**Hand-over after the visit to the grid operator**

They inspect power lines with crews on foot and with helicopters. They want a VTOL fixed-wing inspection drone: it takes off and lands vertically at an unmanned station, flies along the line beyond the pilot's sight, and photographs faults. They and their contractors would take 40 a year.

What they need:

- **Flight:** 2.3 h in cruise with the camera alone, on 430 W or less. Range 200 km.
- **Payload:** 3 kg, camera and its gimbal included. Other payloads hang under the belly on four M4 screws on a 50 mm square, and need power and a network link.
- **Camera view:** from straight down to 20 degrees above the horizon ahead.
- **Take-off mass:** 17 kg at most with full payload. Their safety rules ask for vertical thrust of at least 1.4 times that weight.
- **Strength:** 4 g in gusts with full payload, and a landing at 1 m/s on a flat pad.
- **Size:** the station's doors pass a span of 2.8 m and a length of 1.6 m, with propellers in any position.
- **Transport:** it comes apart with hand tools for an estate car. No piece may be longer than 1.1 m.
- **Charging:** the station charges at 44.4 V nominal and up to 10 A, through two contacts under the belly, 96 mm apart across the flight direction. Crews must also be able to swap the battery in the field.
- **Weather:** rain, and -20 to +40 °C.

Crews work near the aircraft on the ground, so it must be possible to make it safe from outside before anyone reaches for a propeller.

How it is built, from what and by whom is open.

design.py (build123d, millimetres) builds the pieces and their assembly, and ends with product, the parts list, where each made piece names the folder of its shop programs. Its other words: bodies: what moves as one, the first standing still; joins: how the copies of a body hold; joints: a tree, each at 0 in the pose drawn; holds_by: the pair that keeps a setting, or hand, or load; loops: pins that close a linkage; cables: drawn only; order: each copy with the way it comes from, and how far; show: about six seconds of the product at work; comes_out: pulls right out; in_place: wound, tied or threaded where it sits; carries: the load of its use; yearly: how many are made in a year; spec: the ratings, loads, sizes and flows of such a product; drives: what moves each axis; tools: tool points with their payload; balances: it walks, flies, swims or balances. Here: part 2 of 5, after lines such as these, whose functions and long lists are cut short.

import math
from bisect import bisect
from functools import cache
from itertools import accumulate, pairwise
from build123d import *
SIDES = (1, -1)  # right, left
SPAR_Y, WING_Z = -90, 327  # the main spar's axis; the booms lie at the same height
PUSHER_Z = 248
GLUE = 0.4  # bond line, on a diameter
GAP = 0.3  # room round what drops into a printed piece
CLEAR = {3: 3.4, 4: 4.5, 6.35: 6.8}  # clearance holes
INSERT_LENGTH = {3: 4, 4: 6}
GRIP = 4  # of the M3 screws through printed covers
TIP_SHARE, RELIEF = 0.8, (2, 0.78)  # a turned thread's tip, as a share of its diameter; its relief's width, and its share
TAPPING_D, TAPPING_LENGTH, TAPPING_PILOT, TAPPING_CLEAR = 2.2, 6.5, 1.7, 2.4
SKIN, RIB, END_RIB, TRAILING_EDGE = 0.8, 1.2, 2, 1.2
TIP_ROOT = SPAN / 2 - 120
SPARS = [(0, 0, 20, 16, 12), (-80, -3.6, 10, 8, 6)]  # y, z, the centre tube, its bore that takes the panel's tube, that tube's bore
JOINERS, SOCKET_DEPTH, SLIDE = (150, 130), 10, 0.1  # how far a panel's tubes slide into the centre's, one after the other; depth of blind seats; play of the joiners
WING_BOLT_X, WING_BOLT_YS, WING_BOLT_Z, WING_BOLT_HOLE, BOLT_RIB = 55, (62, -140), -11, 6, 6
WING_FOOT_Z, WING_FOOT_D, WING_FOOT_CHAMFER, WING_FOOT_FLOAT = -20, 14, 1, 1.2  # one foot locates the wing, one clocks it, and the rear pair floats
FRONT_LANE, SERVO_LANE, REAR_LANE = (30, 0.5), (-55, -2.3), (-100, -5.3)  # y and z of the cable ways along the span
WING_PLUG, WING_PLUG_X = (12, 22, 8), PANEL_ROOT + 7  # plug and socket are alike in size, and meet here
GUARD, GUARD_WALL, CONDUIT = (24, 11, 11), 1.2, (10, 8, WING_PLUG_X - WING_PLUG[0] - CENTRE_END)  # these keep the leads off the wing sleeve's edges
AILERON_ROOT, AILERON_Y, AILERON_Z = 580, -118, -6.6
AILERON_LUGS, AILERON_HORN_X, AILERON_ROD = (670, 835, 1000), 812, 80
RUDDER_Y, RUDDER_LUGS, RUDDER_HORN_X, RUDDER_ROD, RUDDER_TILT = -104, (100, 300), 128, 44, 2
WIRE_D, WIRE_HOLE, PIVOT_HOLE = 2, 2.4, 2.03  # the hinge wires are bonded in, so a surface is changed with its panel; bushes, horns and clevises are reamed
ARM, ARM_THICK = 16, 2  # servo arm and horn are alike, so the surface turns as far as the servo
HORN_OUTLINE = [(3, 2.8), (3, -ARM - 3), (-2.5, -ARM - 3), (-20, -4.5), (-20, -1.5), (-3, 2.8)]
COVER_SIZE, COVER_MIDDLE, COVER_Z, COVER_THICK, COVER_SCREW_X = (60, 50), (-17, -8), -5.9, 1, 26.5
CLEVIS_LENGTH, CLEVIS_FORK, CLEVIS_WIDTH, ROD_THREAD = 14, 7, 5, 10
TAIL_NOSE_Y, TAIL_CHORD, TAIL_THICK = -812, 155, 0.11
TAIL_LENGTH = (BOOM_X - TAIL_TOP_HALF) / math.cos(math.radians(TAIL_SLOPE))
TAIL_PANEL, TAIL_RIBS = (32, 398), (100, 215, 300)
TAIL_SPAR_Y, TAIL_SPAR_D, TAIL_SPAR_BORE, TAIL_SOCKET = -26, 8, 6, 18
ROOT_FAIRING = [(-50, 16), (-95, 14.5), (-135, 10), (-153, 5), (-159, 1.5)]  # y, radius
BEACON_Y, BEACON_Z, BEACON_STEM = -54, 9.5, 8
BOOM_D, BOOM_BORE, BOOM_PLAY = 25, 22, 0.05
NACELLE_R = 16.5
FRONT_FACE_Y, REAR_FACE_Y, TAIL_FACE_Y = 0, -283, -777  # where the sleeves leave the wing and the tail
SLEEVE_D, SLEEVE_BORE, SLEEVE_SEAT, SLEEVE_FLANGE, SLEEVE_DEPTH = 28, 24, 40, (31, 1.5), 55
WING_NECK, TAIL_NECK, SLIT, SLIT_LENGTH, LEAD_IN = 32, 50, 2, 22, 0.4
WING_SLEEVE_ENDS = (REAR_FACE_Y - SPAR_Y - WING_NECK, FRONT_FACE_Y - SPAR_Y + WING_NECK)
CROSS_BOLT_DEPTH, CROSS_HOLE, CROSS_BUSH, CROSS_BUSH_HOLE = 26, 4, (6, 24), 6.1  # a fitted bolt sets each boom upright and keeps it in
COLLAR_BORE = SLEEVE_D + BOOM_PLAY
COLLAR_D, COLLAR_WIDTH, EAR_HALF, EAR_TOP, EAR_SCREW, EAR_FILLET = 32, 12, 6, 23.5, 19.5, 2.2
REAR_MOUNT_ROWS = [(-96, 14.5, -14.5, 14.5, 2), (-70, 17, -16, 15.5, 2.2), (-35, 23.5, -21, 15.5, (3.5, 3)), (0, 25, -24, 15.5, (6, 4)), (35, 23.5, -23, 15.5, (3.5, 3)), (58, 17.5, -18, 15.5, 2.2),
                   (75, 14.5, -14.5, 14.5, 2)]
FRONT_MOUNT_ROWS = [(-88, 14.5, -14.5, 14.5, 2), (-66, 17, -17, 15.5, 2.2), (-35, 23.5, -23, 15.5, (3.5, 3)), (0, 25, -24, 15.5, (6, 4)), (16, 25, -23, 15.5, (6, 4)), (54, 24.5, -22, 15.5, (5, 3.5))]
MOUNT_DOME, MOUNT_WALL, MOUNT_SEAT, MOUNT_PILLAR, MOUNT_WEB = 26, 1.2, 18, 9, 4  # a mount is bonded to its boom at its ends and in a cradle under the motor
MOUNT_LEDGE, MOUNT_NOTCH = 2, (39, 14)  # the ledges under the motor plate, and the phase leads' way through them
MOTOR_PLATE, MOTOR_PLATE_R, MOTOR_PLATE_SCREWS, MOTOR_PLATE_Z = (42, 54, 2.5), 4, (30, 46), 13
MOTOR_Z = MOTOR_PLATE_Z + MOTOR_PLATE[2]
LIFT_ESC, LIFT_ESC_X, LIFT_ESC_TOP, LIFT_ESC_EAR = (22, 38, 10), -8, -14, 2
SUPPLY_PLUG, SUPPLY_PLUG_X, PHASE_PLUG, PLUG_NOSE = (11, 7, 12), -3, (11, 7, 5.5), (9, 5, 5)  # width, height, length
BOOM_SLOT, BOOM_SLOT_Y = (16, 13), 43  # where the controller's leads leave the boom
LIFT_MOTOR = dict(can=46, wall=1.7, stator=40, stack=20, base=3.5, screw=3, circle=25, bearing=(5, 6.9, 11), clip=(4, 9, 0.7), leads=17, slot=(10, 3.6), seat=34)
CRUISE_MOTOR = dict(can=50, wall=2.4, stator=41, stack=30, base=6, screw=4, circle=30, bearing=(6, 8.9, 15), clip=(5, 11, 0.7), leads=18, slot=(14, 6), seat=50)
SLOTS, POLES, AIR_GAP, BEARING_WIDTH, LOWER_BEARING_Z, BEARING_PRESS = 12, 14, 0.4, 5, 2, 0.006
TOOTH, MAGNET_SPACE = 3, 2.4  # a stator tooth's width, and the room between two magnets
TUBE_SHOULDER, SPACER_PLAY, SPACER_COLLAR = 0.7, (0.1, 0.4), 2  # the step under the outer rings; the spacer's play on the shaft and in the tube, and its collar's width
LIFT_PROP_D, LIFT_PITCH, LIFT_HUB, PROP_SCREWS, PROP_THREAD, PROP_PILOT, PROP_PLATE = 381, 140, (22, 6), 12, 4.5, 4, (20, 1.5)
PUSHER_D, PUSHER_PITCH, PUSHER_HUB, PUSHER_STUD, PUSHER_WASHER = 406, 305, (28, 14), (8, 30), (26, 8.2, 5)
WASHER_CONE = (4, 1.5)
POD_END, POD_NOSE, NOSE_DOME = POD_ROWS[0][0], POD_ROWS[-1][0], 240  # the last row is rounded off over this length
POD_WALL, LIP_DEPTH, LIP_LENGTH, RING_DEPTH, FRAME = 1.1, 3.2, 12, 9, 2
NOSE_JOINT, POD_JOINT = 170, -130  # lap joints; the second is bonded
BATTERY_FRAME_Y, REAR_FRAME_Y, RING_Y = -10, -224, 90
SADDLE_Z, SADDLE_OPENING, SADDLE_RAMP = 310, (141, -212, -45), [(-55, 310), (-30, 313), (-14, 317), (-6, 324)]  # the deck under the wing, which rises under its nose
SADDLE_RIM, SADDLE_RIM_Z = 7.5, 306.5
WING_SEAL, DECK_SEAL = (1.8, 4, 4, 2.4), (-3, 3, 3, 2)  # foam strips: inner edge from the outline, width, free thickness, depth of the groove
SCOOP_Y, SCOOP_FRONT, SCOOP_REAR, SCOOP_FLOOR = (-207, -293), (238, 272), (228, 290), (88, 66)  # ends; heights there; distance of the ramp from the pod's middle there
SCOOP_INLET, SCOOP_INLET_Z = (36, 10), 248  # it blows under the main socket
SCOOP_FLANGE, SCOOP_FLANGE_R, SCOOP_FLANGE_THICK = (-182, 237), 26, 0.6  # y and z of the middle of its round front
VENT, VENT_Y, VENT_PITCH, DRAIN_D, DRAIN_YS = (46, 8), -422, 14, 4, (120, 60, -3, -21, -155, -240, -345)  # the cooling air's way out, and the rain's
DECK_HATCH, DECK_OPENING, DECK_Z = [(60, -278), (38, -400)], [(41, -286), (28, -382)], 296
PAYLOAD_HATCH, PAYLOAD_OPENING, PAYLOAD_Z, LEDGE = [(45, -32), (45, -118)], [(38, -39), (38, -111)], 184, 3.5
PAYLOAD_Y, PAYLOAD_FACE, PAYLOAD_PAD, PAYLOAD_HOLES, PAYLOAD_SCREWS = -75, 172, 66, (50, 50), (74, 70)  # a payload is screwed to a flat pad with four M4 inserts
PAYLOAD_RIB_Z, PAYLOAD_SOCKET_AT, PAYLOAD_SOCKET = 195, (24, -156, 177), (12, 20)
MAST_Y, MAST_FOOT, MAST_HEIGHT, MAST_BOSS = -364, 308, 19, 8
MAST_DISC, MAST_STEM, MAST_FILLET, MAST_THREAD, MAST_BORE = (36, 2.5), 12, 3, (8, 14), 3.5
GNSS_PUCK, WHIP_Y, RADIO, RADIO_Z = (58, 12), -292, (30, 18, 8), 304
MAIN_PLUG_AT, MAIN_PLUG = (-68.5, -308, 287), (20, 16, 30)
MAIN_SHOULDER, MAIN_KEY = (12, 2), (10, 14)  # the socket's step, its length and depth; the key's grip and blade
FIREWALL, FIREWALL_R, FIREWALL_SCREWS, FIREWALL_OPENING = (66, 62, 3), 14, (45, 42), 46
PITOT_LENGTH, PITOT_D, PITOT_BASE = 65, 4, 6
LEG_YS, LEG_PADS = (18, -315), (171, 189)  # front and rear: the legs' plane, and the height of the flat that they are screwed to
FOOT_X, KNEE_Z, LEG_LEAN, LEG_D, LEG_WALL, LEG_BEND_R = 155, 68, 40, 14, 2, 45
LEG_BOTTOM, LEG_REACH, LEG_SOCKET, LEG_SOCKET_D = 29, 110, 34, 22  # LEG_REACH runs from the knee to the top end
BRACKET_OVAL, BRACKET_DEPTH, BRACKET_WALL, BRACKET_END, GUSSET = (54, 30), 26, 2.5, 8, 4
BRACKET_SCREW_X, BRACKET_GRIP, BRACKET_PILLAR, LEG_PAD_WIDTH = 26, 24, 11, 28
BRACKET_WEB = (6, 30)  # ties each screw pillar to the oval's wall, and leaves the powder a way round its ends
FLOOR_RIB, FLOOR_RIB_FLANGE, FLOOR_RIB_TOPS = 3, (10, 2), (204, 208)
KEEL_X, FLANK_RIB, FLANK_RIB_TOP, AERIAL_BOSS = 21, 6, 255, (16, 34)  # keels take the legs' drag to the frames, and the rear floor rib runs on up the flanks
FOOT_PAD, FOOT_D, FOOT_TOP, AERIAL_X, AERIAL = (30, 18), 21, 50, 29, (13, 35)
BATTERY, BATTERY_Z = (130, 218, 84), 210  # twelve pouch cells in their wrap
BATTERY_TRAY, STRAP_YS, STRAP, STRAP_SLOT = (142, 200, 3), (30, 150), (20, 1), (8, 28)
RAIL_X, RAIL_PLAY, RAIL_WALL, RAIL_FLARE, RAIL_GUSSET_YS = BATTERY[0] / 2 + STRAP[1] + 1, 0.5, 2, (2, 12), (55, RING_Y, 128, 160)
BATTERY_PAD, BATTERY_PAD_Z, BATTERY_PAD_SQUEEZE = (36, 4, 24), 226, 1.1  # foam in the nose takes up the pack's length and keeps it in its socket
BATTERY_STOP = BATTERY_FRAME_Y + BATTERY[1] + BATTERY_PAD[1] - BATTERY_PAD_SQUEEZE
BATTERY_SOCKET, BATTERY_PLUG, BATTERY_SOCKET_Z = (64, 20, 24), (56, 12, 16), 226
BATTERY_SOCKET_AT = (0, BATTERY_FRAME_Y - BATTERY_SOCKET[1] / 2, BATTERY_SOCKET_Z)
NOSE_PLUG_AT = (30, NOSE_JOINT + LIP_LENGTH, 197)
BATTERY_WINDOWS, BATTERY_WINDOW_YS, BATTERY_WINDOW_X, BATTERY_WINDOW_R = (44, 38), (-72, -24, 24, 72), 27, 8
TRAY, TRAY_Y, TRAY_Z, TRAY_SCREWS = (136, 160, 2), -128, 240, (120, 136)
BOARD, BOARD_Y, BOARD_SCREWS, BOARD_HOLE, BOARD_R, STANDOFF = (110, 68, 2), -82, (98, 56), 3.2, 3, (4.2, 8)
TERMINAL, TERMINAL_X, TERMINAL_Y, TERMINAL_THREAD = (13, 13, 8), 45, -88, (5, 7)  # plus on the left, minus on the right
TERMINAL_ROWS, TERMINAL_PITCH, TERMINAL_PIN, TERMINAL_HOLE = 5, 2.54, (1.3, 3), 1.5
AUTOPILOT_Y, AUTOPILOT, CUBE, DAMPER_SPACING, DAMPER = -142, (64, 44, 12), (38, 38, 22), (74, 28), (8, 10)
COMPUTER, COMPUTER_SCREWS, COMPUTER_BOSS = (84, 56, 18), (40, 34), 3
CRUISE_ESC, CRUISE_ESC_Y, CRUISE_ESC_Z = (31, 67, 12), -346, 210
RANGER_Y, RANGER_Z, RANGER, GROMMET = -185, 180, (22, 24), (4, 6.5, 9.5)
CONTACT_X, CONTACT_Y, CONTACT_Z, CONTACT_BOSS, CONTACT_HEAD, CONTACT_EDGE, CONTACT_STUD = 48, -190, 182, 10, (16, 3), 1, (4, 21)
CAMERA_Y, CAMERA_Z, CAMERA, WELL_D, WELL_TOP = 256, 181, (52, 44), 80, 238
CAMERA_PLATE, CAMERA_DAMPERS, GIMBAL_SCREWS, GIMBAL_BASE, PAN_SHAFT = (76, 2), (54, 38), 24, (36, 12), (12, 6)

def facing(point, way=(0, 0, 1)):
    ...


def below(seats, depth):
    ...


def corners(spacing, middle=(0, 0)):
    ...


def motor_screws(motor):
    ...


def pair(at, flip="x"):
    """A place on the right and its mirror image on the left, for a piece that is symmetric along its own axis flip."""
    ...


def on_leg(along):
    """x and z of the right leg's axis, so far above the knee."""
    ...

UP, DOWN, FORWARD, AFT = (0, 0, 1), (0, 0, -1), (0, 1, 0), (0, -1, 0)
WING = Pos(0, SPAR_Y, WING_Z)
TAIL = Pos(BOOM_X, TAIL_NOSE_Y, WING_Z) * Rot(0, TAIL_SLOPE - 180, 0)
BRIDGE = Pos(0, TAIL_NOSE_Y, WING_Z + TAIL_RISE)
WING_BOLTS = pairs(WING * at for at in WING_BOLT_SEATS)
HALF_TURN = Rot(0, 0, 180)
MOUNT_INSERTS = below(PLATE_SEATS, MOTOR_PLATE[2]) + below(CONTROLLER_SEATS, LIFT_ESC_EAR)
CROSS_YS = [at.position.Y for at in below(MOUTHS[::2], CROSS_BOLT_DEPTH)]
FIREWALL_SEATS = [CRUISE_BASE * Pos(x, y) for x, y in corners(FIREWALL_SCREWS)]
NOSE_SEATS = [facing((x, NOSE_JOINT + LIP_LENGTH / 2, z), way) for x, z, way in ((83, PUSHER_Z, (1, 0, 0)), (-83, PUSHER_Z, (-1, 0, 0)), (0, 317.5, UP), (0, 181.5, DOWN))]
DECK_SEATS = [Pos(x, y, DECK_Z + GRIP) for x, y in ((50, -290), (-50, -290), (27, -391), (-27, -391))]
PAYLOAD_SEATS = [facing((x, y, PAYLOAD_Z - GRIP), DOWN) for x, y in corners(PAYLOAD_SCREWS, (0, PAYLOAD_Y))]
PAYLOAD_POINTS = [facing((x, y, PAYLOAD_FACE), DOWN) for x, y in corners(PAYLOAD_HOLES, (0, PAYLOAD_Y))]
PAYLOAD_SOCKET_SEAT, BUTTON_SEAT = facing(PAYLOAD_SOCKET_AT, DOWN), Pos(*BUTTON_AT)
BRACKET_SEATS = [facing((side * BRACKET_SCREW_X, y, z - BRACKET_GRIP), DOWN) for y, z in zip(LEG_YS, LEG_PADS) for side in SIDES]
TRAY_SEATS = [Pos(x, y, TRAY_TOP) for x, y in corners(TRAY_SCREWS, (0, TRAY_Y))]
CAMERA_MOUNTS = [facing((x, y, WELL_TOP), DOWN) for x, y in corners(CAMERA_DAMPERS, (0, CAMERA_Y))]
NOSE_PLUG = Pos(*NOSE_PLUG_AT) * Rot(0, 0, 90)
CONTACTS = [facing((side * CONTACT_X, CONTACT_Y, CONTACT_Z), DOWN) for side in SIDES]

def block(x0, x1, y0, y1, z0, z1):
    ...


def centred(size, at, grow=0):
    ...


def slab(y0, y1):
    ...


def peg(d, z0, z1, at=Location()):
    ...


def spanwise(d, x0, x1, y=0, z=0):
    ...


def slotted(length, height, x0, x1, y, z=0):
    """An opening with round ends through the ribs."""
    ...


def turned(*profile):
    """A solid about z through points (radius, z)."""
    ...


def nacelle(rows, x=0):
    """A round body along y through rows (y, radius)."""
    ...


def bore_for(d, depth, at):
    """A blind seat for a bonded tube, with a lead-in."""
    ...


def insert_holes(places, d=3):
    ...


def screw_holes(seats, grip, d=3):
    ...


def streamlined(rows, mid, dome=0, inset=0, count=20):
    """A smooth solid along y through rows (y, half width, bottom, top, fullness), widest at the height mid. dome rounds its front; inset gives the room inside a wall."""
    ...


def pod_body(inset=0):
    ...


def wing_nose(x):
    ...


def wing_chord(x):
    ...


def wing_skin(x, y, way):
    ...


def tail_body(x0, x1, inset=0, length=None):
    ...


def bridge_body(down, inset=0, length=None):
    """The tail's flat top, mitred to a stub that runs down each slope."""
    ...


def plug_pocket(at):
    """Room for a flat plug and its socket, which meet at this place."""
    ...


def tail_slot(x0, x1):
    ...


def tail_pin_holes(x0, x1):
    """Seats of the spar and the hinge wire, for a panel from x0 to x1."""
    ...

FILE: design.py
@cache
def make_right_tail_root():
    face = TAIL_FACE_Y - TAIL_NOSE_Y
    with BuildPart() as p:
        with BuildSketch():
            with BuildLine():
                flank = Spline((NACELLE_R, face - SLEEVE_SEAT), *((r, y) for y, r in ROOT_FAIRING), tangents=((0, -1), (-1, -1)))
                Polyline(flank @ 1, (0, ROOT_FAIRING[-1][0]), (0, face), (NACELLE_R, face), flank @ 0)
            make_face()
        revolve(axis=Axis.Y)
        add(tail_body(0, TAIL_PANEL[0]))
        add(bore_for(SLEEVE_D, SLEEVE_SEAT + 0.5, facing((0, face, 0), FORWARD)), mode=Mode.SUBTRACT)
        add(nacelle([(face - SLEEVE_SEAT + 1, BOOM_BORE / 2), (-32, BOOM_BORE / 2), *((y, r - 2) for y, r in ROOT_FAIRING[:3])]), mode=Mode.SUBTRACT)
        add(tail_body(NACELLE_R + 1, TAIL_PANEL[0] - END_RIB, 1.5 * SKIN, -RUDDER_Y - 5) - block(0, TAIL_PANEL[0], 1, TAIL_SPAR_Y - TAIL_SPAR_D, -20, 20), mode=Mode.SUBTRACT)
        add([*tail_pin_holes(*TAIL_PANEL), tail_slot(0, TAIL_PANEL[0] + 1)], mode=Mode.SUBTRACT)
    return p.part


def make_left_tail_root():
    return mirror(make_right_tail_root(), Plane.XY)


def make_tail_bridge():
    end, panels = TAIL_PANEL[1], pair(BRIDGE.inverse() * TAIL, "z")
    down = TAIL_LENGTH - end
    solid = [at * s for at in panels for s in (spanwise(TAIL_SPAR_D + 4, end, end + TAIL_SOCKET + 2, TAIL_SPAR_Y), spanwise(7, end, end + SOCKET_DEPTH + 2, RUDDER_Y))]
    beacon = Pos(0, BEACON_Y, BEACON_Z)
    with BuildPart() as p:
        add(bridge_body(down))
        add(bridge_body(down - END_RIB, SKIN, TAIL_CHORD - 14) - solid - [block(x - RIB / 2, x + RIB / 2, 1, -TAIL_CHORD, -20, 20) for x in (-35, 35)], mode=Mode.SUBTRACT)
        add(peg(BEACON_STEM + 6, -4, 0, beacon))
        add(peg(BEACON_STEM + GLUE, -6, 1, beacon), mode=Mode.SUBTRACT)
        add(tail_slot(-40, 40), mode=Mode.SUBTRACT)
        add([at * cut for at in panels for cut in (*tail_pin_holes(end, end), tail_slot(end - 1, end + END_RIB + 1))], mode=Mode.SUBTRACT)
    return p.part


# ---- Linkages
def make_horn():
    with BuildPart() as p:
        with BuildSketch() as s:
            Polygon(*HORN_OUTLINE, align=None)
            fillet(s.vertices().group_by(Axis.Y)[0], 2.5)
            with Locations((0, 0), (0, -ARM)):
                Circle(PIVOT_HOLE / 2, mode=Mode.SUBTRACT)
        extrude(amount=ARM_THICK / 2, both=True)
    return p.part


def make_servo_cover():
    with BuildPart() as p:
        with BuildSketch():
            RectangleRounded(*COVER_SIZE, 2)
            with Locations((-COVER_MIDDLE[0], -COVER_MIDDLE[1])):
                SlotOverall(20, 4, rotation=90, mode=Mode.SUBTRACT)
            with GridLocations(2 * COVER_SCREW_X, 0, 2, 1):
                Circle(TAPPING_CLEAR / 2, mode=Mode.SUBTRACT)
        extrude(amount=COVER_THICK / 2, both=True)
    return p.part


def wire(length):
    with BuildPart() as p:
        Cylinder(WIRE_D / 2, length, align=(Align.CENTER, Align.CENTER, Align.MIN))
    return p.part


def pushrod_length(centres):
    return centres - 2 * CLEVIS_FORK - 1


AILERON_WIRE, RUDDER_WIRE = TIP_ROOT - AILERON_ROOT + 2 * SOCKET_DEPTH, TAIL_PANEL[1] - TAIL_PANEL[0] + 2 * SOCKET_DEPTH


def make_aileron_pushrod():
    return wire(pushrod_length(AILERON_ROD))


def make_tail_pushrod():
    return wire(pushrod_length(RUDDER_ROD))


def make_aileron_hinge_wire():
    return wire(AILERON_WIRE)


def make_tail_hinge_wire():
    return wire(RUDDER_WIRE)


# ---- Booms
def sleeve_mouth(end, way=1):
    """Radius and length round the end of a sleeve, from the outside to the shoulder that the boom stops on."""
    r, bore, c, stop = SLEEVE_D / 2, BOOM_D / 2, LEAD_IN, end - way * SLEEVE_DEPTH
    return [(r, end - way * c), (r - c, end), (bore + c, end), (bore, end - way * c), (bore, stop), (SLEEVE_BORE / 2, stop)]


def wing_sleeve_openings():
    """Where the spars and the leads cross the wing sleeve."""
    with BuildSketch() as s:
        for y, z, d, *_ in (*SPARS, (*SERVO_LANE, CONDUIT[0])):
            with Locations((y, z)):
                Circle((d + GLUE) / 2)
        with Locations(FRONT_LANE, REAR_LANE):
            SlotOverall(GUARD[0] + GLUE, GUARD[1] + GLUE)
    return s.sketch


def make_wing_sleeve():
    """One tube from the front boom to the rear one, which puts their moments on both spars."""
    rear, front = WING_SLEEVE_ENDS
    with BuildPart() as p:
        with BuildSketch():
            Polygon(*sleeve_mouth(front), *sleeve_mouth(rear, -1)[::-1], align=None)
        revolve(axis=Axis.Y)
        extrude(Plane.YZ * wing_sleeve_openings(), SLEEVE_D, both=True, mode=Mode.SUBTRACT)
        with BuildSketch(), Locations((0, rear), (0, front)):
            SlotOverall(2 * SLIT_LENGTH, SLIT, rotation=90)
        extrude(amount=-SLEEVE_D, mode=Mode.SUBTRACT)
        add([spanwise(CROSS_HOLE, -SLEEVE_D, SLEEVE_D, y - SPAR_Y) for y in CROSS_YS[:2]], mode=Mode.SUBTRACT)
    return p.part


def make_tail_sleeve():
    r, (flange, thick), c = SLEEVE_D / 2, SLEEVE_FLANGE, LEAD_IN
    with BuildPart() as p:
        add(turned((SLEEVE_BORE / 2, -SLEEVE_SEAT), (r - c, -SLEEVE_SEAT), (r, c - SLEEVE_SEAT), (r, 0), (flange / 2, 0), (flange / 2, thick), (r, thick), *sleeve_mouth(TAIL_NECK)))
        with BuildSketch(Plane.XZ), Locations((0, TAIL_NECK)):
            SlotOverall(2 * SLIT_LENGTH, SLIT, rotation=90)
        extrude(amount=-SLEEVE_D, mode=Mode.SUBTRACT)
        add(spanwise(CROSS_HOLE, -SLEEVE_D, SLEEVE_D, 0, TAIL_NECK - CROSS_BOLT_DEPTH), mode=Mode.SUBTRACT)
    return p.part


def boom(ends, slot_y, cross_ys):
    """A carbon tube along y, ground to fit its sleeves, with the holes of its bushes and the slot for the controller's leads."""
    with BuildPart() as p:
        with BuildSketch(Plane.XZ.offset(-ends[1])):
            Circle((BOOM_D - BOOM_PLAY) / 2)
            Circle(BOOM_BORE / 2, mode=Mode.SUBTRACT)
        extrude(amount=ends[1] - ends[0])
        with BuildSketch(), Locations((0, slot_y)):
            SlotOverall(*BOOM_SLOT, rotation=90)
        extrude(amount=-BOOM_D, mode=Mode.SUBTRACT)
        add([spanwise(CROSS_BUSH_HOLE, -BOOM_D, BOOM_D, y) for y in cross_ys], mode=Mode.SUBTRACT)
    return p.part


def make_lead_guard():
    length, height, depth = GUARD
    with BuildPart() as p:
        with BuildSketch(Plane.YZ):
            SlotOverall(length, height)
            SlotOverall(length - 2 * GUARD_WALL, height - 2 * GUARD_WALL, mode=Mode.SUBTRACT)
        extrude(amount=depth)
    return p.part


def collar_outline():
    with BuildSketch() as s:
        Circle(COLLAR_D / 2)
        Rectangle(2 * EAR_HALF, EAR_TOP, align=(Align.CENTER, Align.MIN))
        fillet(s.vertices().filter_by(lambda v: abs(abs(v.X) - EAR_HALF) < 0.01), EAR_FILLET)
    return s.sketch


def make_boom_collar():
    with BuildPart() as p:
        extrude(collar_outline(), COLLAR_WIDTH, dir=UP)
        Hole(COLLAR_BORE / 2)
        chamfer(p.edges().filter_by(GeomType.CIRCLE).filter_by(lambda e: abs(e.radius - COLLAR_BORE / 2) < 0.01), LEAD_IN)
        add(block(-SLIT / 2, SLIT / 2, 0, EAR_TOP, 0, COLLAR_WIDTH), mode=Mode.SUBTRACT)
        add([spanwise(CLEAR[3], 0, EAR_HALF, EAR_SCREW, COLLAR_WIDTH / 2), spanwise(3, -EAR_HALF, 0, EAR_SCREW, COLLAR_WIDTH / 2)], mode=Mode.SUBTRACT)
    return p.part


def motor_mount(rows, dome=0):
    """A hollow fairing round the boom. Four pillars on a cradle, two webs and two ledges carry the motor plate above it, and the controller in an open bay below."""
    drive, (width, length, _), (y0, y1) = HALF_TURN if dome else Location(), MOTOR_PLATE, (rows[0][0], rows[-1][0])
    room = streamlined(rows, 0, dome, MOUNT_WALL) & block(-30, 30, y0 + MOUNT_SEAT, y1 if dome else y1 - MOUNT_SEAT, -30, 30)
    cradle = peg(BOOM_D + GLUE + 2 * MOUNT_WALL, -length / 2 - MOUNT_WEB, length / 2 + MOUNT_WEB, facing((0, 0, 0), FORWARD))
    webs = [block(-30, 30, way * (length / 2 - 1), way * (length / 2 + MOUNT_WEB), -4, 30) for way in SIDES]
    pillars = [peg(MOUNT_PILLAR, -30, 30, Pos(x, y)) for x, y in corners(MOTOR_PLATE_SCREWS)]
    ledges = [block(side * MOTOR_PLATE_SCREWS[0] / 2, side * 30, -length / 2, length / 2, MOTOR_PLATE_Z - MOUNT_LEDGE, 30) for side in SIDES]
    with BuildPart() as p:
        add(streamlined(rows, 0, dome))
        add(room - cradle - webs - pillars - ledges, mode=Mode.SUBTRACT)
        add(bore_for(BOOM_D - 2 * BOOM_PLAY, (length / 2 if dome else y1 + 1) - y0, facing((0, y0, 0), AFT)), mode=Mode.SUBTRACT)
        with BuildSketch(Plane.XY.offset(MOTOR_PLATE_Z)):
            RectangleRounded(width + 2 * GAP, length + 2 * GAP, MOTOR_PLATE_R)
        extrude(amount=10, mode=Mode.SUBTRACT)
        add([block(-9, 9, -length / 2 - GAP, length / 2 + GAP, 7, 20), peg(LIFT_MOTOR["circle"] + 8, 7, 20), peg(LIFT_MOTOR["can"] + 2, MOTOR_Z, 20)], mode=Mode.SUBTRACT)  # for the motor and the heads of its screws
        with BuildSketch(Plane.XY.offset(MOTOR_PLATE_Z)):
            RectangleRounded(*MOUNT_NOTCH, 2)
        extrude(amount=-2 * MOUNT_LEDGE, mode=Mode.SUBTRACT)
        with BuildSketch(Plane(drive).offset(LIFT_ESC_TOP)):
            RectangleRounded(width - 2, length + 2, MOTOR_PLATE_R)
            with Locations((SUPPLY_PLUG_X / 2, length / 2)):
                RectangleRounded(SUPPLY_PLUG[0] + 8, 2 * BOOM_SLOT_Y + BOOM_SLOT[0] - length, MOTOR_PLATE_R)
        extrude(amount=-20, mode=Mode.SUBTRACT)
        add(insert_holes(drive * at for at in MOUNT_INSERTS), mode=Mode.SUBTRACT)
    return p.part


def make_front_motor_mount():
    return motor_mount(FRONT_MOUNT_ROWS, MOUNT_DOME)


def make_rear_motor_mount():
    return motor_mount(REAR_MOUNT_ROWS)


def make_motor_plate():
    with BuildPart() as p:
        with BuildSketch():
            RectangleRounded(*MOTOR_PLATE[:2], MOTOR_PLATE_R)
            Circle(5.5, mode=Mode.SUBTRACT)
            with Locations(*motor_screws(LIFT_MOTOR), *corners(MOTOR_PLATE_SCREWS)):
                Circle(CLEAR[3] / 2, mode=Mode.SUBTRACT)
            with PolarLocations(LIFT_MOTOR["leads"], 2):  # for the phase leads, either way round
                SlotOverall(*LIFT_MOTOR["slot"], rotation=90, mode=Mode.SUBTRACT)
        extrude(amount=MOTOR_PLATE[2])
    return p.part


def make_hub_plate():
    with BuildPart() as p:
        with BuildSketch():
            Circle(PROP_PLATE[0] / 2)
            with GridLocations(PROP_SCREWS, 0, 2, 1):
                Circle(CLEAR[3] / 2, mode=Mode.SUBTRACT)
        extrude(amount=PROP_PLATE[1])
    return p.part


# ---- Pod
def inside(*solids):
    """What of these lies within the pod's skin."""
    return [s & pod_body(POD_WALL / 2) for s in solids]


def shell(y0, y1):
    return (pod_body() & slab(y0, y1)) - pod_body(POD_WALL)


def ring(y0, y1, outer, inner):
    return (pod_body(outer) & slab(y0, y1)) - pod_body(inner)


def rounded(half_outline, radius, z0, z1, grow=0):
    """An upright prism with round corners, symmetric about the pod's middle."""
    with BuildPart() as p:
        with BuildSketch(Plane.XY.offset(min(z0, z1))) as s:
            Polygon(*half_outline[::-1], *((-x, y) for x, y in half_outline), align=None)
            fillet(s.vertices(), radius)
            if grow:
                offset(amount=grow)
        extrude(amount=abs(z1 - z0), dir=UP)
    return p.part


def bulkhead(y, half, z0, z1):
    with BuildPart() as p:
        add(inside(slab(y - FRAME, y)))
        with BuildSketch(Plane.XZ.offset(-y)), Locations((0, (z0 + z1) / 2)):
            RectangleRounded(2 * half, z1 - z0, 14)
        extrude(amount=FRAME, mode=Mode.SUBTRACT)
    return p.part


@cache
def over_saddle():
    """All above the wing's lower surface, and a gap under it."""
    sections = []
    for x in (-110, 0, 110):
        nose, chord = wing_nose(abs(x)), wing_chord(abs(x))
        ys = [nose - chord * (1 - math.cos(k * math.pi / 20)) / 2 for k in range(21)]
        points = [Vector(x, y + GAP * math.cos(k * math.pi / 20), wing_skin(abs(x), y, -1) - GAP) for k, y in enumerate(ys)]
        above = [points[-1], Vector(x, points[-1].Y, 30), Vector(x, points[0].Y, 30), points[0]]
        sections.append(Wire([Edge.make_spline(points, parameters=list(range(21))), *(Edge.make_line(a, b) for a, b in pairwise(above))]))
    return WING * Solid.make_loft(sections, ruled=True)


def round_opening(z, grow=0):
    """The opening under the wing, from the height z up."""
    width, y0, y1 = SADDLE_OPENING
    return rounded([(width / 2, y1), (width / 2, y0)], 6, z, WING_Z + 10, grow)


def wing_seal_way(play):
    edge, width, _, depth = WING_SEAL
    return (round_opening(SADDLE_RIM_Z, edge + width + play) - round_opening(SADDLE_RIM_Z - 1, edge - play)) & Pos(0, 0, -depth) * over_saddle()


def deck_seal_way(play, height):
    edge, width, _, depth = DECK_SEAL
    z = DECK_Z - depth
    return rounded(DECK_HATCH, 10, z, z + height, edge + width + play) - rounded(DECK_HATCH, 10, z - 1, z + height + 1, edge - play)


def foot_socket(at, float_x, float_y):
    """A socket for a chamfered foot of the wing, in which the foot may lie off so far each way."""
    width, length = (WING_FOOT_D + 2 * (GAP + more) for more in (float_x, float_y))
    with BuildPart() as p:
        with BuildSketch(Plane(at)):
            if width > length:
                SlotOverall(width, length)
            else:
                Circle(width / 2)
        extrude(amount=25)
    return p.part


@cache
def saddle():
    """What the wing takes from the pod: its own room, the opening under it, the groove of its seal and the sockets of its feet."""
    floats = [(0, 0), (WING_FOOT_FLOAT, 0), *[(WING_FOOT_FLOAT,) * 2] * 2]
    return [over_saddle(), round_opening(SADDLE_RIM_Z - 1), wing_seal_way(GAP), *(foot_socket(at, *play) for at, play in zip(wing_feet(), floats))]


def saddle_deck(y0, y1, feet):
    """The deck that the wing lies on, with the rim that holds the seal and the bosses of the feet."""
    with BuildPart() as p:
        with BuildSketch(Plane.YZ):
            Polygon((DECK_HATCH[0][1] + 6, WING_Z), (DECK_HATCH[0][1] + 6, SADDLE_Z), *SADDLE_RAMP, (SADDLE_RAMP[-1][0], WING_Z), align=None)
        extrude(amount=100, both=True)
        add([round_opening(SADDLE_RIM_Z, SADDLE_RIM), *(peg(WING_FOOT_D + 7, -10, 20, at) for at in feet)])
    return inside(p.part & slab(y0, y1))


def wing_feet():
    return below(WING_BOLTS, WING_BOLT_Z - WING_FOOT_Z)


def hatch_frame(outline, z, way, seats, d=3):
    return [*inside(rounded(outline, 10, z - LEDGE * way, z + 40 * way, 2)), *(peg(2 * d + 4, -INSERT_LENGTH[d] - 4, -1, at) for at in below(seats, GRIP))]


def hatch_recess(outline, opening, radius, z, way, seats, d=3):
    return [rounded(outline, 10, z, z + 40 * way, GAP), rounded(opening, radius, z - 9 * way, z + way), *insert_holes(below(seats, GRIP), d)]


def hatch(outline, z, way, seats, bosses=(), d=3):
    room = (rounded(outline, 10, z - way, z + 40 * way, -2) & pod_body(POD_WALL)) - [peg(4 * d + 6, -GRIP - 2, 30, at) for at in seats] - list(bosses)
    return (rounded(outline, 10, z, z + 40 * way) & pod_body()) - room - screw_holes(seats, GRIP, d)


def leg_pad(y, z, top):
    """The flat that a leg bracket is screwed to, and the flanged floor rib over it."""
    width, thick = FLOOR_RIB_FLANGE
    with BuildPart() as p:
        with BuildSketch(Plane.XY.offset(z)), Locations((0, y)):
            RectangleRounded(2 * BRACKET_SCREW_X + 28, LEG_PAD_WIDTH, 8)
        extrude(amount=10)
        add([block(-16, 16, y + way * FLOOR_RIB / 2, y + way * LEG_PAD_WIDTH, z + 6, z + 10) for way in SIDES], mode=Mode.SUBTRACT)
        add(inside(block(-100, 100, y - FLOOR_RIB / 2, y + FLOOR_RIB / 2, z + 2, top) + block(-100, 100, y - width / 2, y + width / 2, top - thick, top)))
    return p.part


def keels(y0, y1, top):
    """Two ribs along the floor, across a leg pad. Rain passes under them beside each drain."""
    notches = [slab(y - DRAIN_D / 2, y + DRAIN_D / 2) - pod_body(POD_WALL + DRAIN_D) for y in DRAIN_YS if y0 < y < y1]
    return [keel - notches for keel in inside(*(block(side * KEEL_X - FLOOR_RIB / 2, side * KEEL_X + FLOOR_RIB / 2, y0, y1, 170, top) for side in SIDES))]


def drains(y0, y1):
    return [peg(DRAIN_D, 160, 200, Pos(0, y, 0)) for y in DRAIN_YS if y0 < y < y1]


def nose_plug_holder(way):
    x, y, z = NOSE_PLUG_AT
    return block(x - WING_PLUG[1] / 2 - 2, x + WING_PLUG[1] / 2 + 2, y + way * GAP, y + way * (WING_PLUG[0] + 2), 170, z + WING_PLUG[2] / 2 + 2)


def tray_brackets(seats):
    return inside(*(block(at.position.X * 0.88, at.position.X * 2, at.position.Y - 6, at.position.Y + 6, TRAY_Z - 9, TRAY_Z) for at in seats))


def main_socket_body(grow=0):
    """Stepped, so that pushing the key in presses it on a shoulder."""
    (length, width, height), (step, depth) = MAIN_PLUG, MAIN_SHOULDER
    y, z = width / 2 + grow, height / 2 + grow
    return block(-length / 2 - (MAIN_KEY[0] if grow else 0), length / 2 - step, -y, y, -z, z) + block(-length / 2, length / 2, -y, y, depth - z, z - depth)


def scoop_wedge(grow, side=1):
    (y0, y1), (x0, x1) = SCOOP_Y, SCOOP_FLOOR
    ends = [(y0 + grow, x0 - grow, SCOOP_FRONT), (y1 - grow, x1 - grow, SCOOP_REAR)]
    return Solid.make_loft([Wire.make_polygon([(side * x, y, z0 - grow), (side * 120, y, z0 - grow), (side * 120, y, z1 + grow), (side * x, y, z1 + grow)]) for y, x, (z0, z1) in ends], ruled=True)


def scoop_flange(side):
    """The raised lip of the scoop, round in front."""
    (y, z), r = SCOOP_FLANGE, SCOOP_FLANGE_R
    with BuildPart() as p:
        with BuildSketch(Plane.YZ.offset(side * 70)):
            Polygon((y, z + r), (SCOOP_Y[0] - 5, z + r), (SCOOP_Y[1], SCOOP_REAR[0] + 5), (SCOOP_Y[1], SCOOP_REAR[0] - 6), (y, z - r), align=None)
            with Locations(SCOOP_FLANGE):
                Circle(r)
        extrude(amount=side * 40, dir=(1, 0, 0))
    return Pos(side * SCOOP_FLANGE_THICK, 0, 0) * (p.part & pod_body()) - pod_body(POD_WALL / 2)


def battery_groove():
    """The battery tray slides in these grooves, whose mouths are flared."""
    (flare, length), half, z0, z1 = RAIL_FLARE, BATTERY_TRAY[0] / 2 + GAP, BATTERY_Z - BATTERY_TRAY[2], BATTERY_Z + RAIL_PLAY
    rows = [(BATTERY_FRAME_Y, 0), (NOSE_JOINT - 2 - length, 0), (NOSE_JOINT - 1, flare)]
    return Solid.make_loft([Wire.make_polygon([(x * (half + more), y, z) for x, z in ((1, z0 - more), (1, z1 + more), (-1, z1 + more), (-1, z0 - more))]) for y, more in rows], ruled=True)


def battery_rail(side):
    (flare, length), edge, z0, z1 = RAIL_FLARE, BATTERY_TRAY[0] / 2 + GAP + RAIL_WALL, BATTERY_Z - BATTERY_TRAY[2] - RAIL_WALL, BATTERY_Z + RAIL_PLAY + RAIL_WALL
    x, y0, y1 = side * RAIL_X, BATTERY_FRAME_Y - 1, NOSE_JOINT - 2
    with BuildPart() as p:
        add([block(x, side * edge, y0, y1, z0, z1), block(x, side * 100, y0, y1, z0, z0 + RAIL_WALL), block(x, side * 100, y1 - length, y1, z0 - flare, z1 + flare)])
        add([block(x, side * 100, y, y + FRAME, 170, z0 + 1) for y in RAIL_GUSSET_YS])
    return p.part

def make_pod_front():
    feet, trays = wing_feet()[:2], TRAY_SEATS[::2]
    nose_leads = Pos(NOSE_PLUG_AT[0], 0, NOSE_PLUG_AT[2]) * Rot(0, 0, 90) * slotted(14, 7, BATTERY_FRAME_Y - 5, RING_Y + 5, 0)
    with BuildPart() as p:
        add(shell(POD_JOINT, NOSE_JOINT))
        for y, way in ((NOSE_JOINT, 1), (POD_JOINT, -1)):  # the lips of the lap joints
            add(ring(y, y - 6 * way, POD_WALL / 2, LIP_DEPTH + 0.5))
            add(ring(y - way, y + LIP_LENGTH * way, POD_WALL + GLUE, LIP_DEPTH))
        add(block(-100, 100, POD_JOINT, POD_END, SADDLE_RIM_Z - GLUE, WING_Z), mode=Mode.SUBTRACT)
        add(ring(RING_Y, RING_Y + FRAME, POD_WALL / 2, RING_DEPTH))
        add(bulkhead(BATTERY_FRAME_Y, BATTERY[0] / 2 - 4, BATTERY_SOCKET_Z + BATTERY_SOCKET[2] / 2 + 6, 304))
        add(saddle_deck(POD_JOINT, NOSE_JOINT, feet))
        add(inside(*(block(at.position.X - 2, at.position.X + 2, at.position.Y, BATTERY_FRAME_Y - 1, at.position.Z - 10, WING_Z) for at in feet)))  # these hang the battery's bulkhead on the wing
        add(inside(*(battery_rail(side) for side in SIDES)))
        add(centred((BATTERY_SOCKET[0], 10, BATTERY_SOCKET[2]), (0, BATTERY_FRAME_Y - 8, BATTERY_SOCKET_Z), 2))
        add(nose_plug_holder(-1) & pod_body(POD_WALL + 1))
        add(tray_brackets(trays))
        add(leg_pad(LEG_YS[0], LEG_PADS[0], FLOOR_RIB_TOPS[0]))
        add(inside(block(-100, 100, RING_Y, RING_Y + FRAME, 170, FLOOR_RIB_TOPS[0])))  # the ring's floor web, on which the keels end
        add(keels(BATTERY_FRAME_Y - 1, RING_Y + 1, FLOOR_RIB_TOPS[0]))
        add(hatch_frame(PAYLOAD_HATCH, PAYLOAD_Z, -1, PAYLOAD_SEATS, 4))
        rib_x, rib_y = PAYLOAD_HATCH[1][0] - 2, PAYLOAD_HATCH[1][1] + 1  # ribs take the payload to the bulkhead and to the flanks
        add(inside(block(-100, 100, rib_y, rib_y - FRAME, 170, PAYLOAD_RIB_Z), *(block(side * rib_x, side * (rib_x + FRAME), rib_y - 1, BATTERY_FRAME_Y - 1, 170, PAYLOAD_RIB_Z) for side in SIDES)))
        add([at * block(-12, 12, -12, 12, -GRIP - 7.5, 0) & slab(NOSE_JOINT - 5, NOSE_JOINT + LIP_LENGTH - 0.5) & pod_body(POD_WALL + 1) for at in NOSE_SEATS])
        add([at * block(-7, 7, -7, 7, -GRIP, 9) & slab(NOSE_JOINT, POD_NOSE) for at in NOSE_SEATS], mode=Mode.SUBTRACT)  # flats for the nose's pads
        add(saddle(), mode=Mode.SUBTRACT)
        add(hatch_recess(PAYLOAD_HATCH, PAYLOAD_OPENING, 22, PAYLOAD_Z, -1, PAYLOAD_SEATS, 4), mode=Mode.SUBTRACT)
        add(battery_groove(), mode=Mode.SUBTRACT)
        add([centred(BATTERY_SOCKET, BATTERY_SOCKET_AT, GLUE / 2), plug_pocket(NOSE_PLUG), NOSE_PLUG * slotted(16, 6, -20, 0, 0), nose_leads, *drains(POD_JOINT, NOSE_JOINT)], mode=Mode.SUBTRACT)
        add(insert_holes(below(NOSE_SEATS, GRIP) + below(trays, TRAY[2])) + insert_holes(feet + below(BRACKET_SEATS[:2], BRACKET_GRIP), 4), mode=Mode.SUBTRACT)
    return p.part


def make_pod_rear():
    feet, trays, end = wing_feet()[2:], TRAY_SEATS[1::2], facing((0, POD_END, PUSHER_Z), AFT)
    ranger, aerial_ways = Pos(0, RANGER_Y, RANGER_Z), pair(leg_top(LEG_YS[1], LEG_PADS[1]))
    with BuildPart() as p:
        add(shell(POD_END, POD_JOINT))
        add([scoop_flange(side) for side in SIDES])
        add(inside(slab(POD_END, POD_END + FIREWALL[2])))
        add(inside(*(peg(11, -8, -1, at) for at in below(FIREWALL_SEATS, FIREWALL[2]))))
        add(bulkhead(REAR_FRAME_Y, 70, 200, 296))
        add(saddle_deck(POD_END, POD_JOINT, feet))
        add(tray_brackets(trays))
        add(leg_pad(LEG_YS[1], LEG_PADS[1], FLOOR_RIB_TOPS[1]))
        add(ring(LEG_YS[1] - FLANK_RIB / 2, LEG_YS[1] + FLANK_RIB / 2, POD_WALL / 2, RING_DEPTH) & block(-100, 100, POD_END, 0, 170, FLANK_RIB_TOP))
        add(keels(LEG_YS[1] - LEG_PAD_WIDTH / 2 + 1, REAR_FRAME_Y - 1, FLOOR_RIB_TOPS[1]))
        add(inside(*(peg(AERIAL_BOSS[0], 0, AERIAL_BOSS[1], at) & block(-100, 100, POD_END, 0, 170, FLOOR_RIB_TOPS[1]) for at in aerial_ways)))
        add(inside(*(block(-20, 20, y - 2, y + 2, 180, CRUISE_ESC_Z) for y in (CRUISE_ESC_Y - 24, CRUISE_ESC_Y + 12))))
        add(hatch_frame(DECK_HATCH, DECK_Z, 1, DECK_SEATS))
        add([peg(RANGER[0] + 6, 0, 10, ranger), *(peg(CONTACT_HEAD[0] + 2, -CONTACT_BOSS, 0, at) for at in CONTACTS), peg(PAYLOAD_SOCKET[0] + 6, -6, 0, PAYLOAD_SOCKET_SEAT)])
        add(inside(centred((16, *MAIN_PLUG[1:]), (MAIN_PLUG_AT[0] - MAIN_PLUG[0] / 2 + 1, *MAIN_PLUG_AT[1:]), 2), *(scoop_wedge(POD_WALL + 2, side) & block(-100, 100, -300, -200, 200, 300) - pod_body(LIP_DEPTH) for side in SIDES)))
        add(saddle(), mode=Mode.SUBTRACT)
        add([*hatch_recess(DECK_HATCH, DECK_OPENING, 8, DECK_Z, 1, DECK_SEATS), deck_seal_way(GAP, DECK_SEAL[2])], mode=Mode.SUBTRACT)
        add([scoop_wedge(POD_WALL + GLUE / 2, side) for side in SIDES], mode=Mode.SUBTRACT)
        add([peg(FIREWALL_OPENING, -10, 1, end), peg(RANGER[0] + GLUE, -1, 12, ranger), Pos(*MAIN_PLUG_AT) * main_socket_body(GLUE / 2)], mode=Mode.SUBTRACT)
        add([peg(PAYLOAD_SOCKET[0] + GLUE, -7, 1, PAYLOAD_SOCKET_SEAT), peg(PAYLOAD_SOCKET[0] + 3.4, 0, 3, PAYLOAD_SOCKET_SEAT)], mode=Mode.SUBTRACT)
        with BuildSketch(Plane.XY.offset(PUSHER_Z - 25)), Locations((0, VENT_Y)), GridLocations(VENT_PITCH, 0, 3, 1):
            SlotOverall(*VENT, rotation=90)
        extrude(amount=-30, mode=Mode.SUBTRACT)
        add(drains(POD_END, POD_JOINT), mode=Mode.SUBTRACT)
        add([peg(CLEAR[4], -CONTACT_BOSS - 1, 1, at) for at in CONTACTS], mode=Mode.SUBTRACT)
        add([peg(6, -12, 32, at) for at in aerial_ways], mode=Mode.SUBTRACT)
        add(insert_holes(below(FIREWALL_SEATS, FIREWALL[2]) + below(trays, TRAY[2])) + insert_holes(feet + below(BRACKET_SEATS[2:], BRACKET_GRIP), 4), mode=Mode.SUBTRACT)
    return p.part


def make_nose():
    well, tip = Pos(0, CAMERA_Y, 0), facing((0, POD_NOSE, PUSHER_Z), FORWARD)
    stop, (pad_x, _, pad_z) = BATTERY_FRAME_Y + BATTERY_TRAY[1] + 1, BATTERY_PAD
    with BuildPart() as p:
        add(shell(NOSE_JOINT, POD_NOSE + 1))
        add(inside(*(at * block(-6.5, 6.5, -6.5, 6.5, -GRIP, 9) & slab(NOSE_JOINT, POD_NOSE) for at in NOSE_SEATS)))
        add(inside(peg(WELL_D + 2 * POD_WALL, 170, WELL_TOP + 2, well), peg(12, -14, -1, tip)))
        add(inside(*(block(side * (RAIL_X - 4), side * 100, stop, stop + 4, BATTERY_Z - 8, BATTERY_Z - 1) for side in SIDES)))  # these shut the battery tray in
        add(block(-pad_x / 2, pad_x / 2, BATTERY_STOP, CAMERA_Y, BATTERY_PAD_Z - pad_z / 2 - 1, BATTERY_PAD_Z + pad_z / 2 + 1))
        add(inside(nose_plug_holder(1)))
        add([peg(10, -8, -1, at) for at in CAMERA_MOUNTS])
        add([plug_pocket(NOSE_PLUG), NOSE_PLUG * slotted(16, 6, 0, 20, 0)], mode=Mode.SUBTRACT)
        add([peg(WELL_D, 160, WELL_TOP, well), peg(12, WELL_TOP - 1, WELL_TOP + 4, well), peg(PITOT_BASE + GLUE, -16, 1, tip)], mode=Mode.SUBTRACT)
        add(screw_holes(NOSE_SEATS, GRIP) + insert_holes(CAMERA_MOUNTS), mode=Mode.SUBTRACT)
    return p.part


def make_deck_hatch():
    mast, whip = Pos(0, MAST_Y, MAST_FOOT), Pos(0, WHIP_Y, RADIO_Z)
    with BuildPart() as p:
        add(hatch(DECK_HATCH, DECK_Z, 1, DECK_SEATS, [centred((RADIO[0], RADIO[1], 20), (0, WHIP_Y - 5, RADIO_Z + 10))]))
        add(peg(MAST_STEM + 6, -MAST_BOSS, 0, mast))
        add([peg(MAST_THREAD[0] + 0.4, -MAST_BOSS - 1, 1, mast), peg(5.5, -1, 20, whip)], mode=Mode.SUBTRACT)
    return p.part


def make_payload_hatch():
    """The belly's cover is the payload's carrier too."""
    with BuildPart() as p:
        add(hatch(PAYLOAD_HATCH, PAYLOAD_Z, -1, PAYLOAD_SEATS, d=4))
        with BuildSketch(Plane.XY.offset(PAYLOAD_FACE)), Locations((0, PAYLOAD_Y)):
            RectangleRounded(PAYLOAD_PAD, PAYLOAD_PAD, 8)
        extrude(amount=PAYLOAD_Z - PAYLOAD_FACE)
        with BuildSketch(Plane.XY.offset(PAYLOAD_FACE + 1.5)), Locations((0, PAYLOAD_Y)):
            RectangleRounded(PAYLOAD_PAD - 3, PAYLOAD_PAD - 3, 10)
            with GridLocations(*PAYLOAD_HOLES, 2, 2):
                Circle(7.5, mode=Mode.SUBTRACT)
        extrude(amount=PAYLOAD_Z - PAYLOAD_FACE, mode=Mode.SUBTRACT)
        add(insert_holes(PAYLOAD_POINTS, 4), mode=Mode.SUBTRACT)
    return p.part


@cache
def make_right_air_scoop():
    with BuildPart() as p:
        add(scoop_wedge(POD_WALL) & pod_body())
        add(scoop_wedge(0), mode=Mode.SUBTRACT)
        with BuildSketch(Plane.XZ.offset(-SCOOP_Y[1] - 1)), Locations((SCOOP_FLOOR[1] + 7, SCOOP_INLET_Z)):
            SlotOverall(*SCOOP_INLET, rotation=90)
        extrude(amount=POD_WALL + 2, mode=Mode.SUBTRACT)
    return p.part


def make_left_air_scoop():
    return mirror(make_right_air_scoop(), Plane.YZ)


def make_firewall():
    with BuildPart() as p:
        with BuildSketch():
            RectangleRounded(*FIREWALL[:2], FIREWALL_R)
            Circle(8, mode=Mode.SUBTRACT)
            with Locations(*motor_screws(CRUISE_MOTOR)):
                Circle(CLEAR[4] / 2, mode=Mode.SUBTRACT)
            with Locations(*corners(FIREWALL_SCREWS)):
                Circle(CLEAR[3] / 2, mode=Mode.SUBTRACT)
            with PolarLocations(CRUISE_MOTOR["leads"], 4):  # the lowest takes the motor's leads
                SlotOverall(*CRUISE_MOTOR["slot"], rotation=90, mode=Mode.SUBTRACT)
        extrude(amount=-FIREWALL[2])
    return p.part


def make_pusher_washer():
    d, bore, thick = PUSHER_WASHER
    with BuildPart() as p:
        add(turned((bore / 2, 0), (d / 2, 0), (d / 2, thick - WASHER_CONE[1]), (d / 2 - WASHER_CONE[0], thick), (bore / 2, thick)))
    return p.part


def stud_profile(d, length):
    """Radius and z of a thread below a shoulder at z = 0, from its tip: chamfer, thread and relief."""
    r, (width, share) = d / 2, RELIEF
    return [(TIP_SHARE * r, -length), (r, (1 - TIP_SHARE) * r - length), (r, -width), (share * r, -width), (share * r, 0)]


def make_antenna_mast():
    (disc, thick), (d, length) = MAST_DISC, MAST_THREAD
    with BuildPart() as p:
        add(turned((MAST_BORE / 2, -length), *stud_profile(d, length), (MAST_STEM / 2, 0), (MAST_STEM / 2, MAST_HEIGHT - thick - MAST_FILLET), (MAST_STEM / 2 + MAST_FILLET, MAST_HEIGHT - thick),
                   (disc / 2, MAST_HEIGHT - thick), (disc / 2, MAST_HEIGHT), (MAST_BORE / 2, MAST_HEIGHT)))
    return p.part


def make_charging_contact():
    (head, thick), (d, length) = CONTACT_HEAD, CONTACT_STUD
    with BuildPart() as p:
        add(turned((0, -length), *stud_profile(d, length), (head / 2, 0), (head / 2, thick - CONTACT_EDGE), (head / 2 - CONTACT_EDGE, thick), (0, thick)))
    return p.part


def battery_tray_outline():
    with BuildSketch() as s:
        RectangleRounded(*BATTERY_TRAY[:2], 8)
    return s.sketch


def battery_tray_slots():
    """The straps pass inside the runners, which are unbroken."""
    x = BATTERY[0] / 2 + STRAP[1] + 0.5 - STRAP_SLOT[0] / 2
    with BuildSketch() as s:
        with Locations(*((side * x, y - BATTERY_FRAME_Y - BATTERY_TRAY[1] / 2) for side in SIDES for y in STRAP_YS)):
            RectangleRounded(*STRAP_SLOT, 3.5)
    return s.sketch


def battery_tray_windows():
    with BuildSketch() as s:
        with Locations(*((side * BATTERY_WINDOW_X, y) for side in SIDES for y in BATTERY_WINDOW_YS)):
            RectangleRounded(*BATTERY_WINDOWS, BATTERY_WINDOW_R)
    return s.sketch


def make_battery_tray():
    with BuildPart() as p:
        extrude(battery_tray_outline(), BATTERY_TRAY[2], dir=UP)
        for openings in (battery_tray_windows(), battery_tray_slots()):
            extrude(openings, BATTERY_TRAY[2], dir=UP, mode=Mode.SUBTRACT)
    return p.part


def make_avionics_tray():
    with BuildPart() as p:
        with BuildSketch():
            RectangleRounded(*TRAY[:2], 6)
            with Locations(*corners(TRAY_SCREWS), *corners(COMPUTER_SCREWS, (0, AUTOPILOT_Y - TRAY_Y))):
                Circle(CLEAR[3] / 2, mode=Mode.SUBTRACT)
            with Locations(*corners(BOARD_SCREWS, (0, BOARD_Y - TRAY_Y)), *corners(DAMPER_SPACING, (0, AUTOPILOT_Y - TRAY_Y))):  # for self-clinching M3 standoffs and nuts
                Circle(STANDOFF[0] / 2, mode=Mode.SUBTRACT)
            with Locations((0, RANGER_Y - TRAY_Y)):
                Circle(GROMMET[1] / 2, mode=Mode.SUBTRACT)
            for y, size in ((BOARD_Y, (84, 50)), (AUTOPILOT_Y, (28, 40))):
                with Locations((0, y - TRAY_Y)):
                    RectangleRounded(*size, 3.5, mode=Mode.SUBTRACT)
            with GridLocations(TRAY[0] - 26, 0, 2, 1), Locations((0, -18)):
                SlotOverall(56, 12, rotation=90, mode=Mode.SUBTRACT)
        extrude(amount=TRAY[2])
    return p.part


def make_camera_plate():
    with BuildPart() as p:
        with BuildSketch():
            Circle(CAMERA_PLATE[0] / 2)
            Circle(6, mode=Mode.SUBTRACT)
            with Locations(*corners(CAMERA_DAMPERS), (GIMBAL_SCREWS / 2, 0), (-GIMBAL_SCREWS / 2, 0)):
                Circle(CLEAR[3] / 2, mode=Mode.SUBTRACT)
            with PolarLocations(27, 4):
                SlotOverall(22, 11, rotation=90, mode=Mode.SUBTRACT)
        extrude(amount=CAMERA_PLATE[1])
    return p.part


def make_power_board():
    with BuildPart() as p:
        with BuildSketch():
            RectangleRounded(*BOARD[:2], BOARD_R)
            with Locations(*corners(BOARD_SCREWS)):
                Circle(BOARD_HOLE / 2, mode=Mode.SUBTRACT)
            with Locations(*((side * TERMINAL_X, TERMINAL_Y - BOARD_Y) for side in SIDES)), GridLocations(TERMINAL_PITCH, TERMINAL_PITCH, TERMINAL_ROWS, TERMINAL_ROWS):
                Circle(TERMINAL_HOLE / 2, mode=Mode.SUBTRACT)
        extrude(amount=BOARD[2])
    return p.part


# ---- Landing gear
def leg_axis(y, along):
    x, z = on_leg(along)
    return Pos(x, y, z) * Rot(0, -LEG_LEAN, 0)


def leg_top(y, z):
    """Where the right leg's axis meets the height z."""
    return leg_axis(y, (z - KNEE_Z) / math.cos(math.radians(LEG_LEAN)))


def make_leg():
    x, z = on_leg(LEG_REACH)
    with BuildPart() as p:
        with BuildLine(Plane.XZ):
            FilletPolyline((0, LEG_BOTTOM), (0, KNEE_Z), (x - FOOT_X, z), radius=LEG_BEND_R)
        with BuildSketch(Plane.XY.offset(LEG_BOTTOM)):
            Circle(LEG_D / 2)
            Circle(LEG_D / 2 - LEG_WALL, mode=Mode.SUBTRACT)
        sweep()
    return p.part


def bracket_beam(top, inset=0):
    """An oval, flat on top, whose ends lean with the legs. inset gives the room inside its wall."""
    (chord, thick), lean = BRACKET_OVAL, math.tan(math.radians(LEG_LEAN))
    end = top + BRACKET_END - inset * math.hypot(1, lean)
    with BuildPart() as p:
        with BuildSketch(Plane.YZ), Locations((0, thick / 2 - BRACKET_DEPTH)):
            Ellipse(chord / 2 - inset, thick / 2 - inset)
        extrude(amount=FOOT_X, both=True)
        with BuildSketch(Plane.XZ):
            Polygon(*((side * (end + depth * lean), -depth) for side, depth in ((1, inset), (1, thick), (-1, thick), (-1, inset))), align=None)
        extrude(amount=chord, both=True, mode=Mode.INTERSECT)
    return p.part


def leg_bracket(z, leads=False):
    """A hollow cross beam with a socket for each leg; z = 0 is its flat on the pod."""
    mouths, top, elbow = pair(Pos(0, 0, -z) * leg_axis(0, LEG_REACH - LEG_SOCKET)), leg_top(0, z).position.X, on_leg(LEG_REACH - LEG_SOCKET + 12)
    gusset = [(top, 0), (elbow[0], elbow[1] - z), (top - 14, 1 - BRACKET_DEPTH), (top - 14, 0)]
    seats = [facing((way * BRACKET_SCREW_X, 0, -BRACKET_GRIP), DOWN) for way in SIDES]
    webs = [centred((*BRACKET_WEB, BRACKET_DEPTH), (way * BRACKET_SCREW_X, 0, -BRACKET_DEPTH / 2)) for way in SIDES]
    with BuildPart() as p:
        add(bracket_beam(top))
        add(bracket_beam(top, BRACKET_WALL) - [peg(BRACKET_PILLAR, -BRACKET_GRIP, 5, at) for at in seats] - webs, mode=Mode.SUBTRACT)
        for side in SIDES:
            with BuildSketch(Plane.XZ):
                Polygon(*((side * x, h) for x, h in gusset), align=None)
            extrude(amount=GUSSET / 2, both=True)
        add([peg(LEG_SOCKET_D, 0, 100, at) for at in mouths])
        split(bisect_by=Plane.XY, keep=Keep.BOTTOM)
        add([bore_for(LEG_D, LEG_SOCKET, at * Rot(180, 0, 0)) for at in mouths], mode=Mode.SUBTRACT)
        if leads:
            add([peg(6, 1, 110, at) for at in mouths], mode=Mode.SUBTRACT)
        add(screw_holes(seats, BRACKET_GRIP, 4), mode=Mode.SUBTRACT)
        add(peg(DRAIN_D + 2, -BRACKET_DEPTH - 1, -BRACKET_DEPTH / 2), mode=Mode.SUBTRACT)  # lets powder and rain out
    return p.part


def make_front_leg_bracket():
    return leg_bracket(LEG_PADS[0])


def make_rear_leg_bracket():
    return leg_bracket(LEG_PADS[1], leads=True)


def foot_body():
    (pad, z), r = FOOT_PAD, FOOT_D / 2
    return turned((0, z), (pad / 2, z), (pad / 2, z + 3), (r, z + 9), (r, FOOT_TOP - 2), (r - 1, FOOT_TOP), (0, FOOT_TOP))


def make_front_foot():
    with BuildPart() as p:
        add(foot_body())
        add(bore_for(LEG_D, FOOT_TOP - LEG_BOTTOM, Pos(0, 0, FOOT_TOP)), mode=Mode.SUBTRACT)
    return p.part


AERIAL_WAY_Z = LEG_BOTTOM - 5.5
AERIAL_WAY = [(AERIAL_X, FOOT_TOP - 8), (AERIAL_X, AERIAL_WAY_Z), (0, AERIAL_WAY_Z), (0, LEG_BOTTOM + 2)]  # the lead's way through the rear foot


def make_rear_foot():
    with BuildPart() as p:
        add(foot_body())
        with BuildSketch(Plane.XZ):  # the arm that holds an aerial
            Polygon((0, 19), (AERIAL_X - 2, 19), (AERIAL_X + 5, 26), (AERIAL_X + 5, 40), (AERIAL_X - 6, 40), (0, 30), align=None)
        extrude(amount=4.5, both=True)
        add(peg(AERIAL[0] + 4, FOOT_TOP - 12, FOOT_TOP, Pos(AERIAL_X, 0, 0)))
        add([bore_for(LEG_D, FOOT_TOP - LEG_BOTTOM, Pos(0, 0, FOOT_TOP)), bore_for(AERIAL[0], 8, Pos(AERIAL_X, 0, FOOT_TOP))], mode=Mode.SUBTRACT)
        with BuildLine(Plane.XZ):
            FilletPolyline((AERIAL_X, FOOT_TOP), *AERIAL_WAY[1:], radius=6)
        with BuildSketch(Plane.XY.offset(FOOT_TOP)), Locations((AERIAL_X, 0)):
            Circle(2.2)
        sweep(mode=Mode.SUBTRACT)
        add(peg(DRAIN_D - 1, FOOT_PAD[1], AERIAL_WAY_Z, Pos(FOOT_PAD[0] / 2 + DRAIN_D, 0, 0)), mode=Mode.SUBTRACT)  # rain that follows the lead runs out here
    return p.part


# ---- Bought: drives
def upper_bearing_z(motor):
    return motor["base"] + 3.5 + motor["stack"] - BEARING_WIDTH


def motor_base(motor):
    """The foot of an outrunner, with the tube that holds stator and bearings."""
    r, seat, upper = motor["bearing"][2] / 2, (motor["bearing"][2] - BEARING_PRESS) / 2, upper_bearing_z(motor)
    with BuildPart() as p:
        add(turned((seat, 0), (motor["can"] / 2 - 1, 0), (motor["can"] / 2 - 1, motor["base"]), (r + 1.2, motor["base"]), (r + 1.2, upper + BEARING_WIDTH), (seat, upper + BEARING_WIDTH), (seat, upper),
                   (r - TUBE_SHOULDER, upper), (r - TUBE_SHOULDER, LOWER_BEARING_Z + BEARING_WIDTH), (seat, LOWER_BEARING_Z + BEARING_WIDTH)))
        with Locations(*motor_screws(motor)):
            Hole(motor["screw"] / 2)
        with BuildSketch(), PolarLocations(motor["leads"], 4):
            SlotOverall(*motor["slot"], rotation=90)
        extrude(amount=motor["base"], mode=Mode.SUBTRACT)
    return p.part


def motor_stator(motor):
    """Twelve laminated teeth, each with its coil."""
    r, hub, z = motor["stator"] / 2, motor["bearing"][2] / 2 + 1.2, motor["base"] + 3
    with BuildPart() as p:
        with BuildSketch(Plane.XY.offset(z)):
            Circle(r)
            Circle(r - 1.2, mode=Mode.SUBTRACT)
            with PolarLocations(r, SLOTS, 180 / SLOTS):
                Rectangle(4, 1.6, mode=Mode.SUBTRACT)
            Circle(hub + 1.5)
            with PolarLocations(r / 2, SLOTS):
                Rectangle(r - 1, TOOTH)
            Circle(hub, mode=Mode.SUBTRACT)
        extrude(amount=motor["stack"])
        with BuildSketch(Plane.XY.offset(z - 2)), PolarLocations(0, SLOTS):
            Polygon(*((x, way * 0.23 * x) for x, way in ((hub + 2, -1), (r - 1.8, -1), (r - 1.8, 1), (hub + 2, 1))), align=None)
        extrude(amount=motor["stack"] + 4)
    return p.part
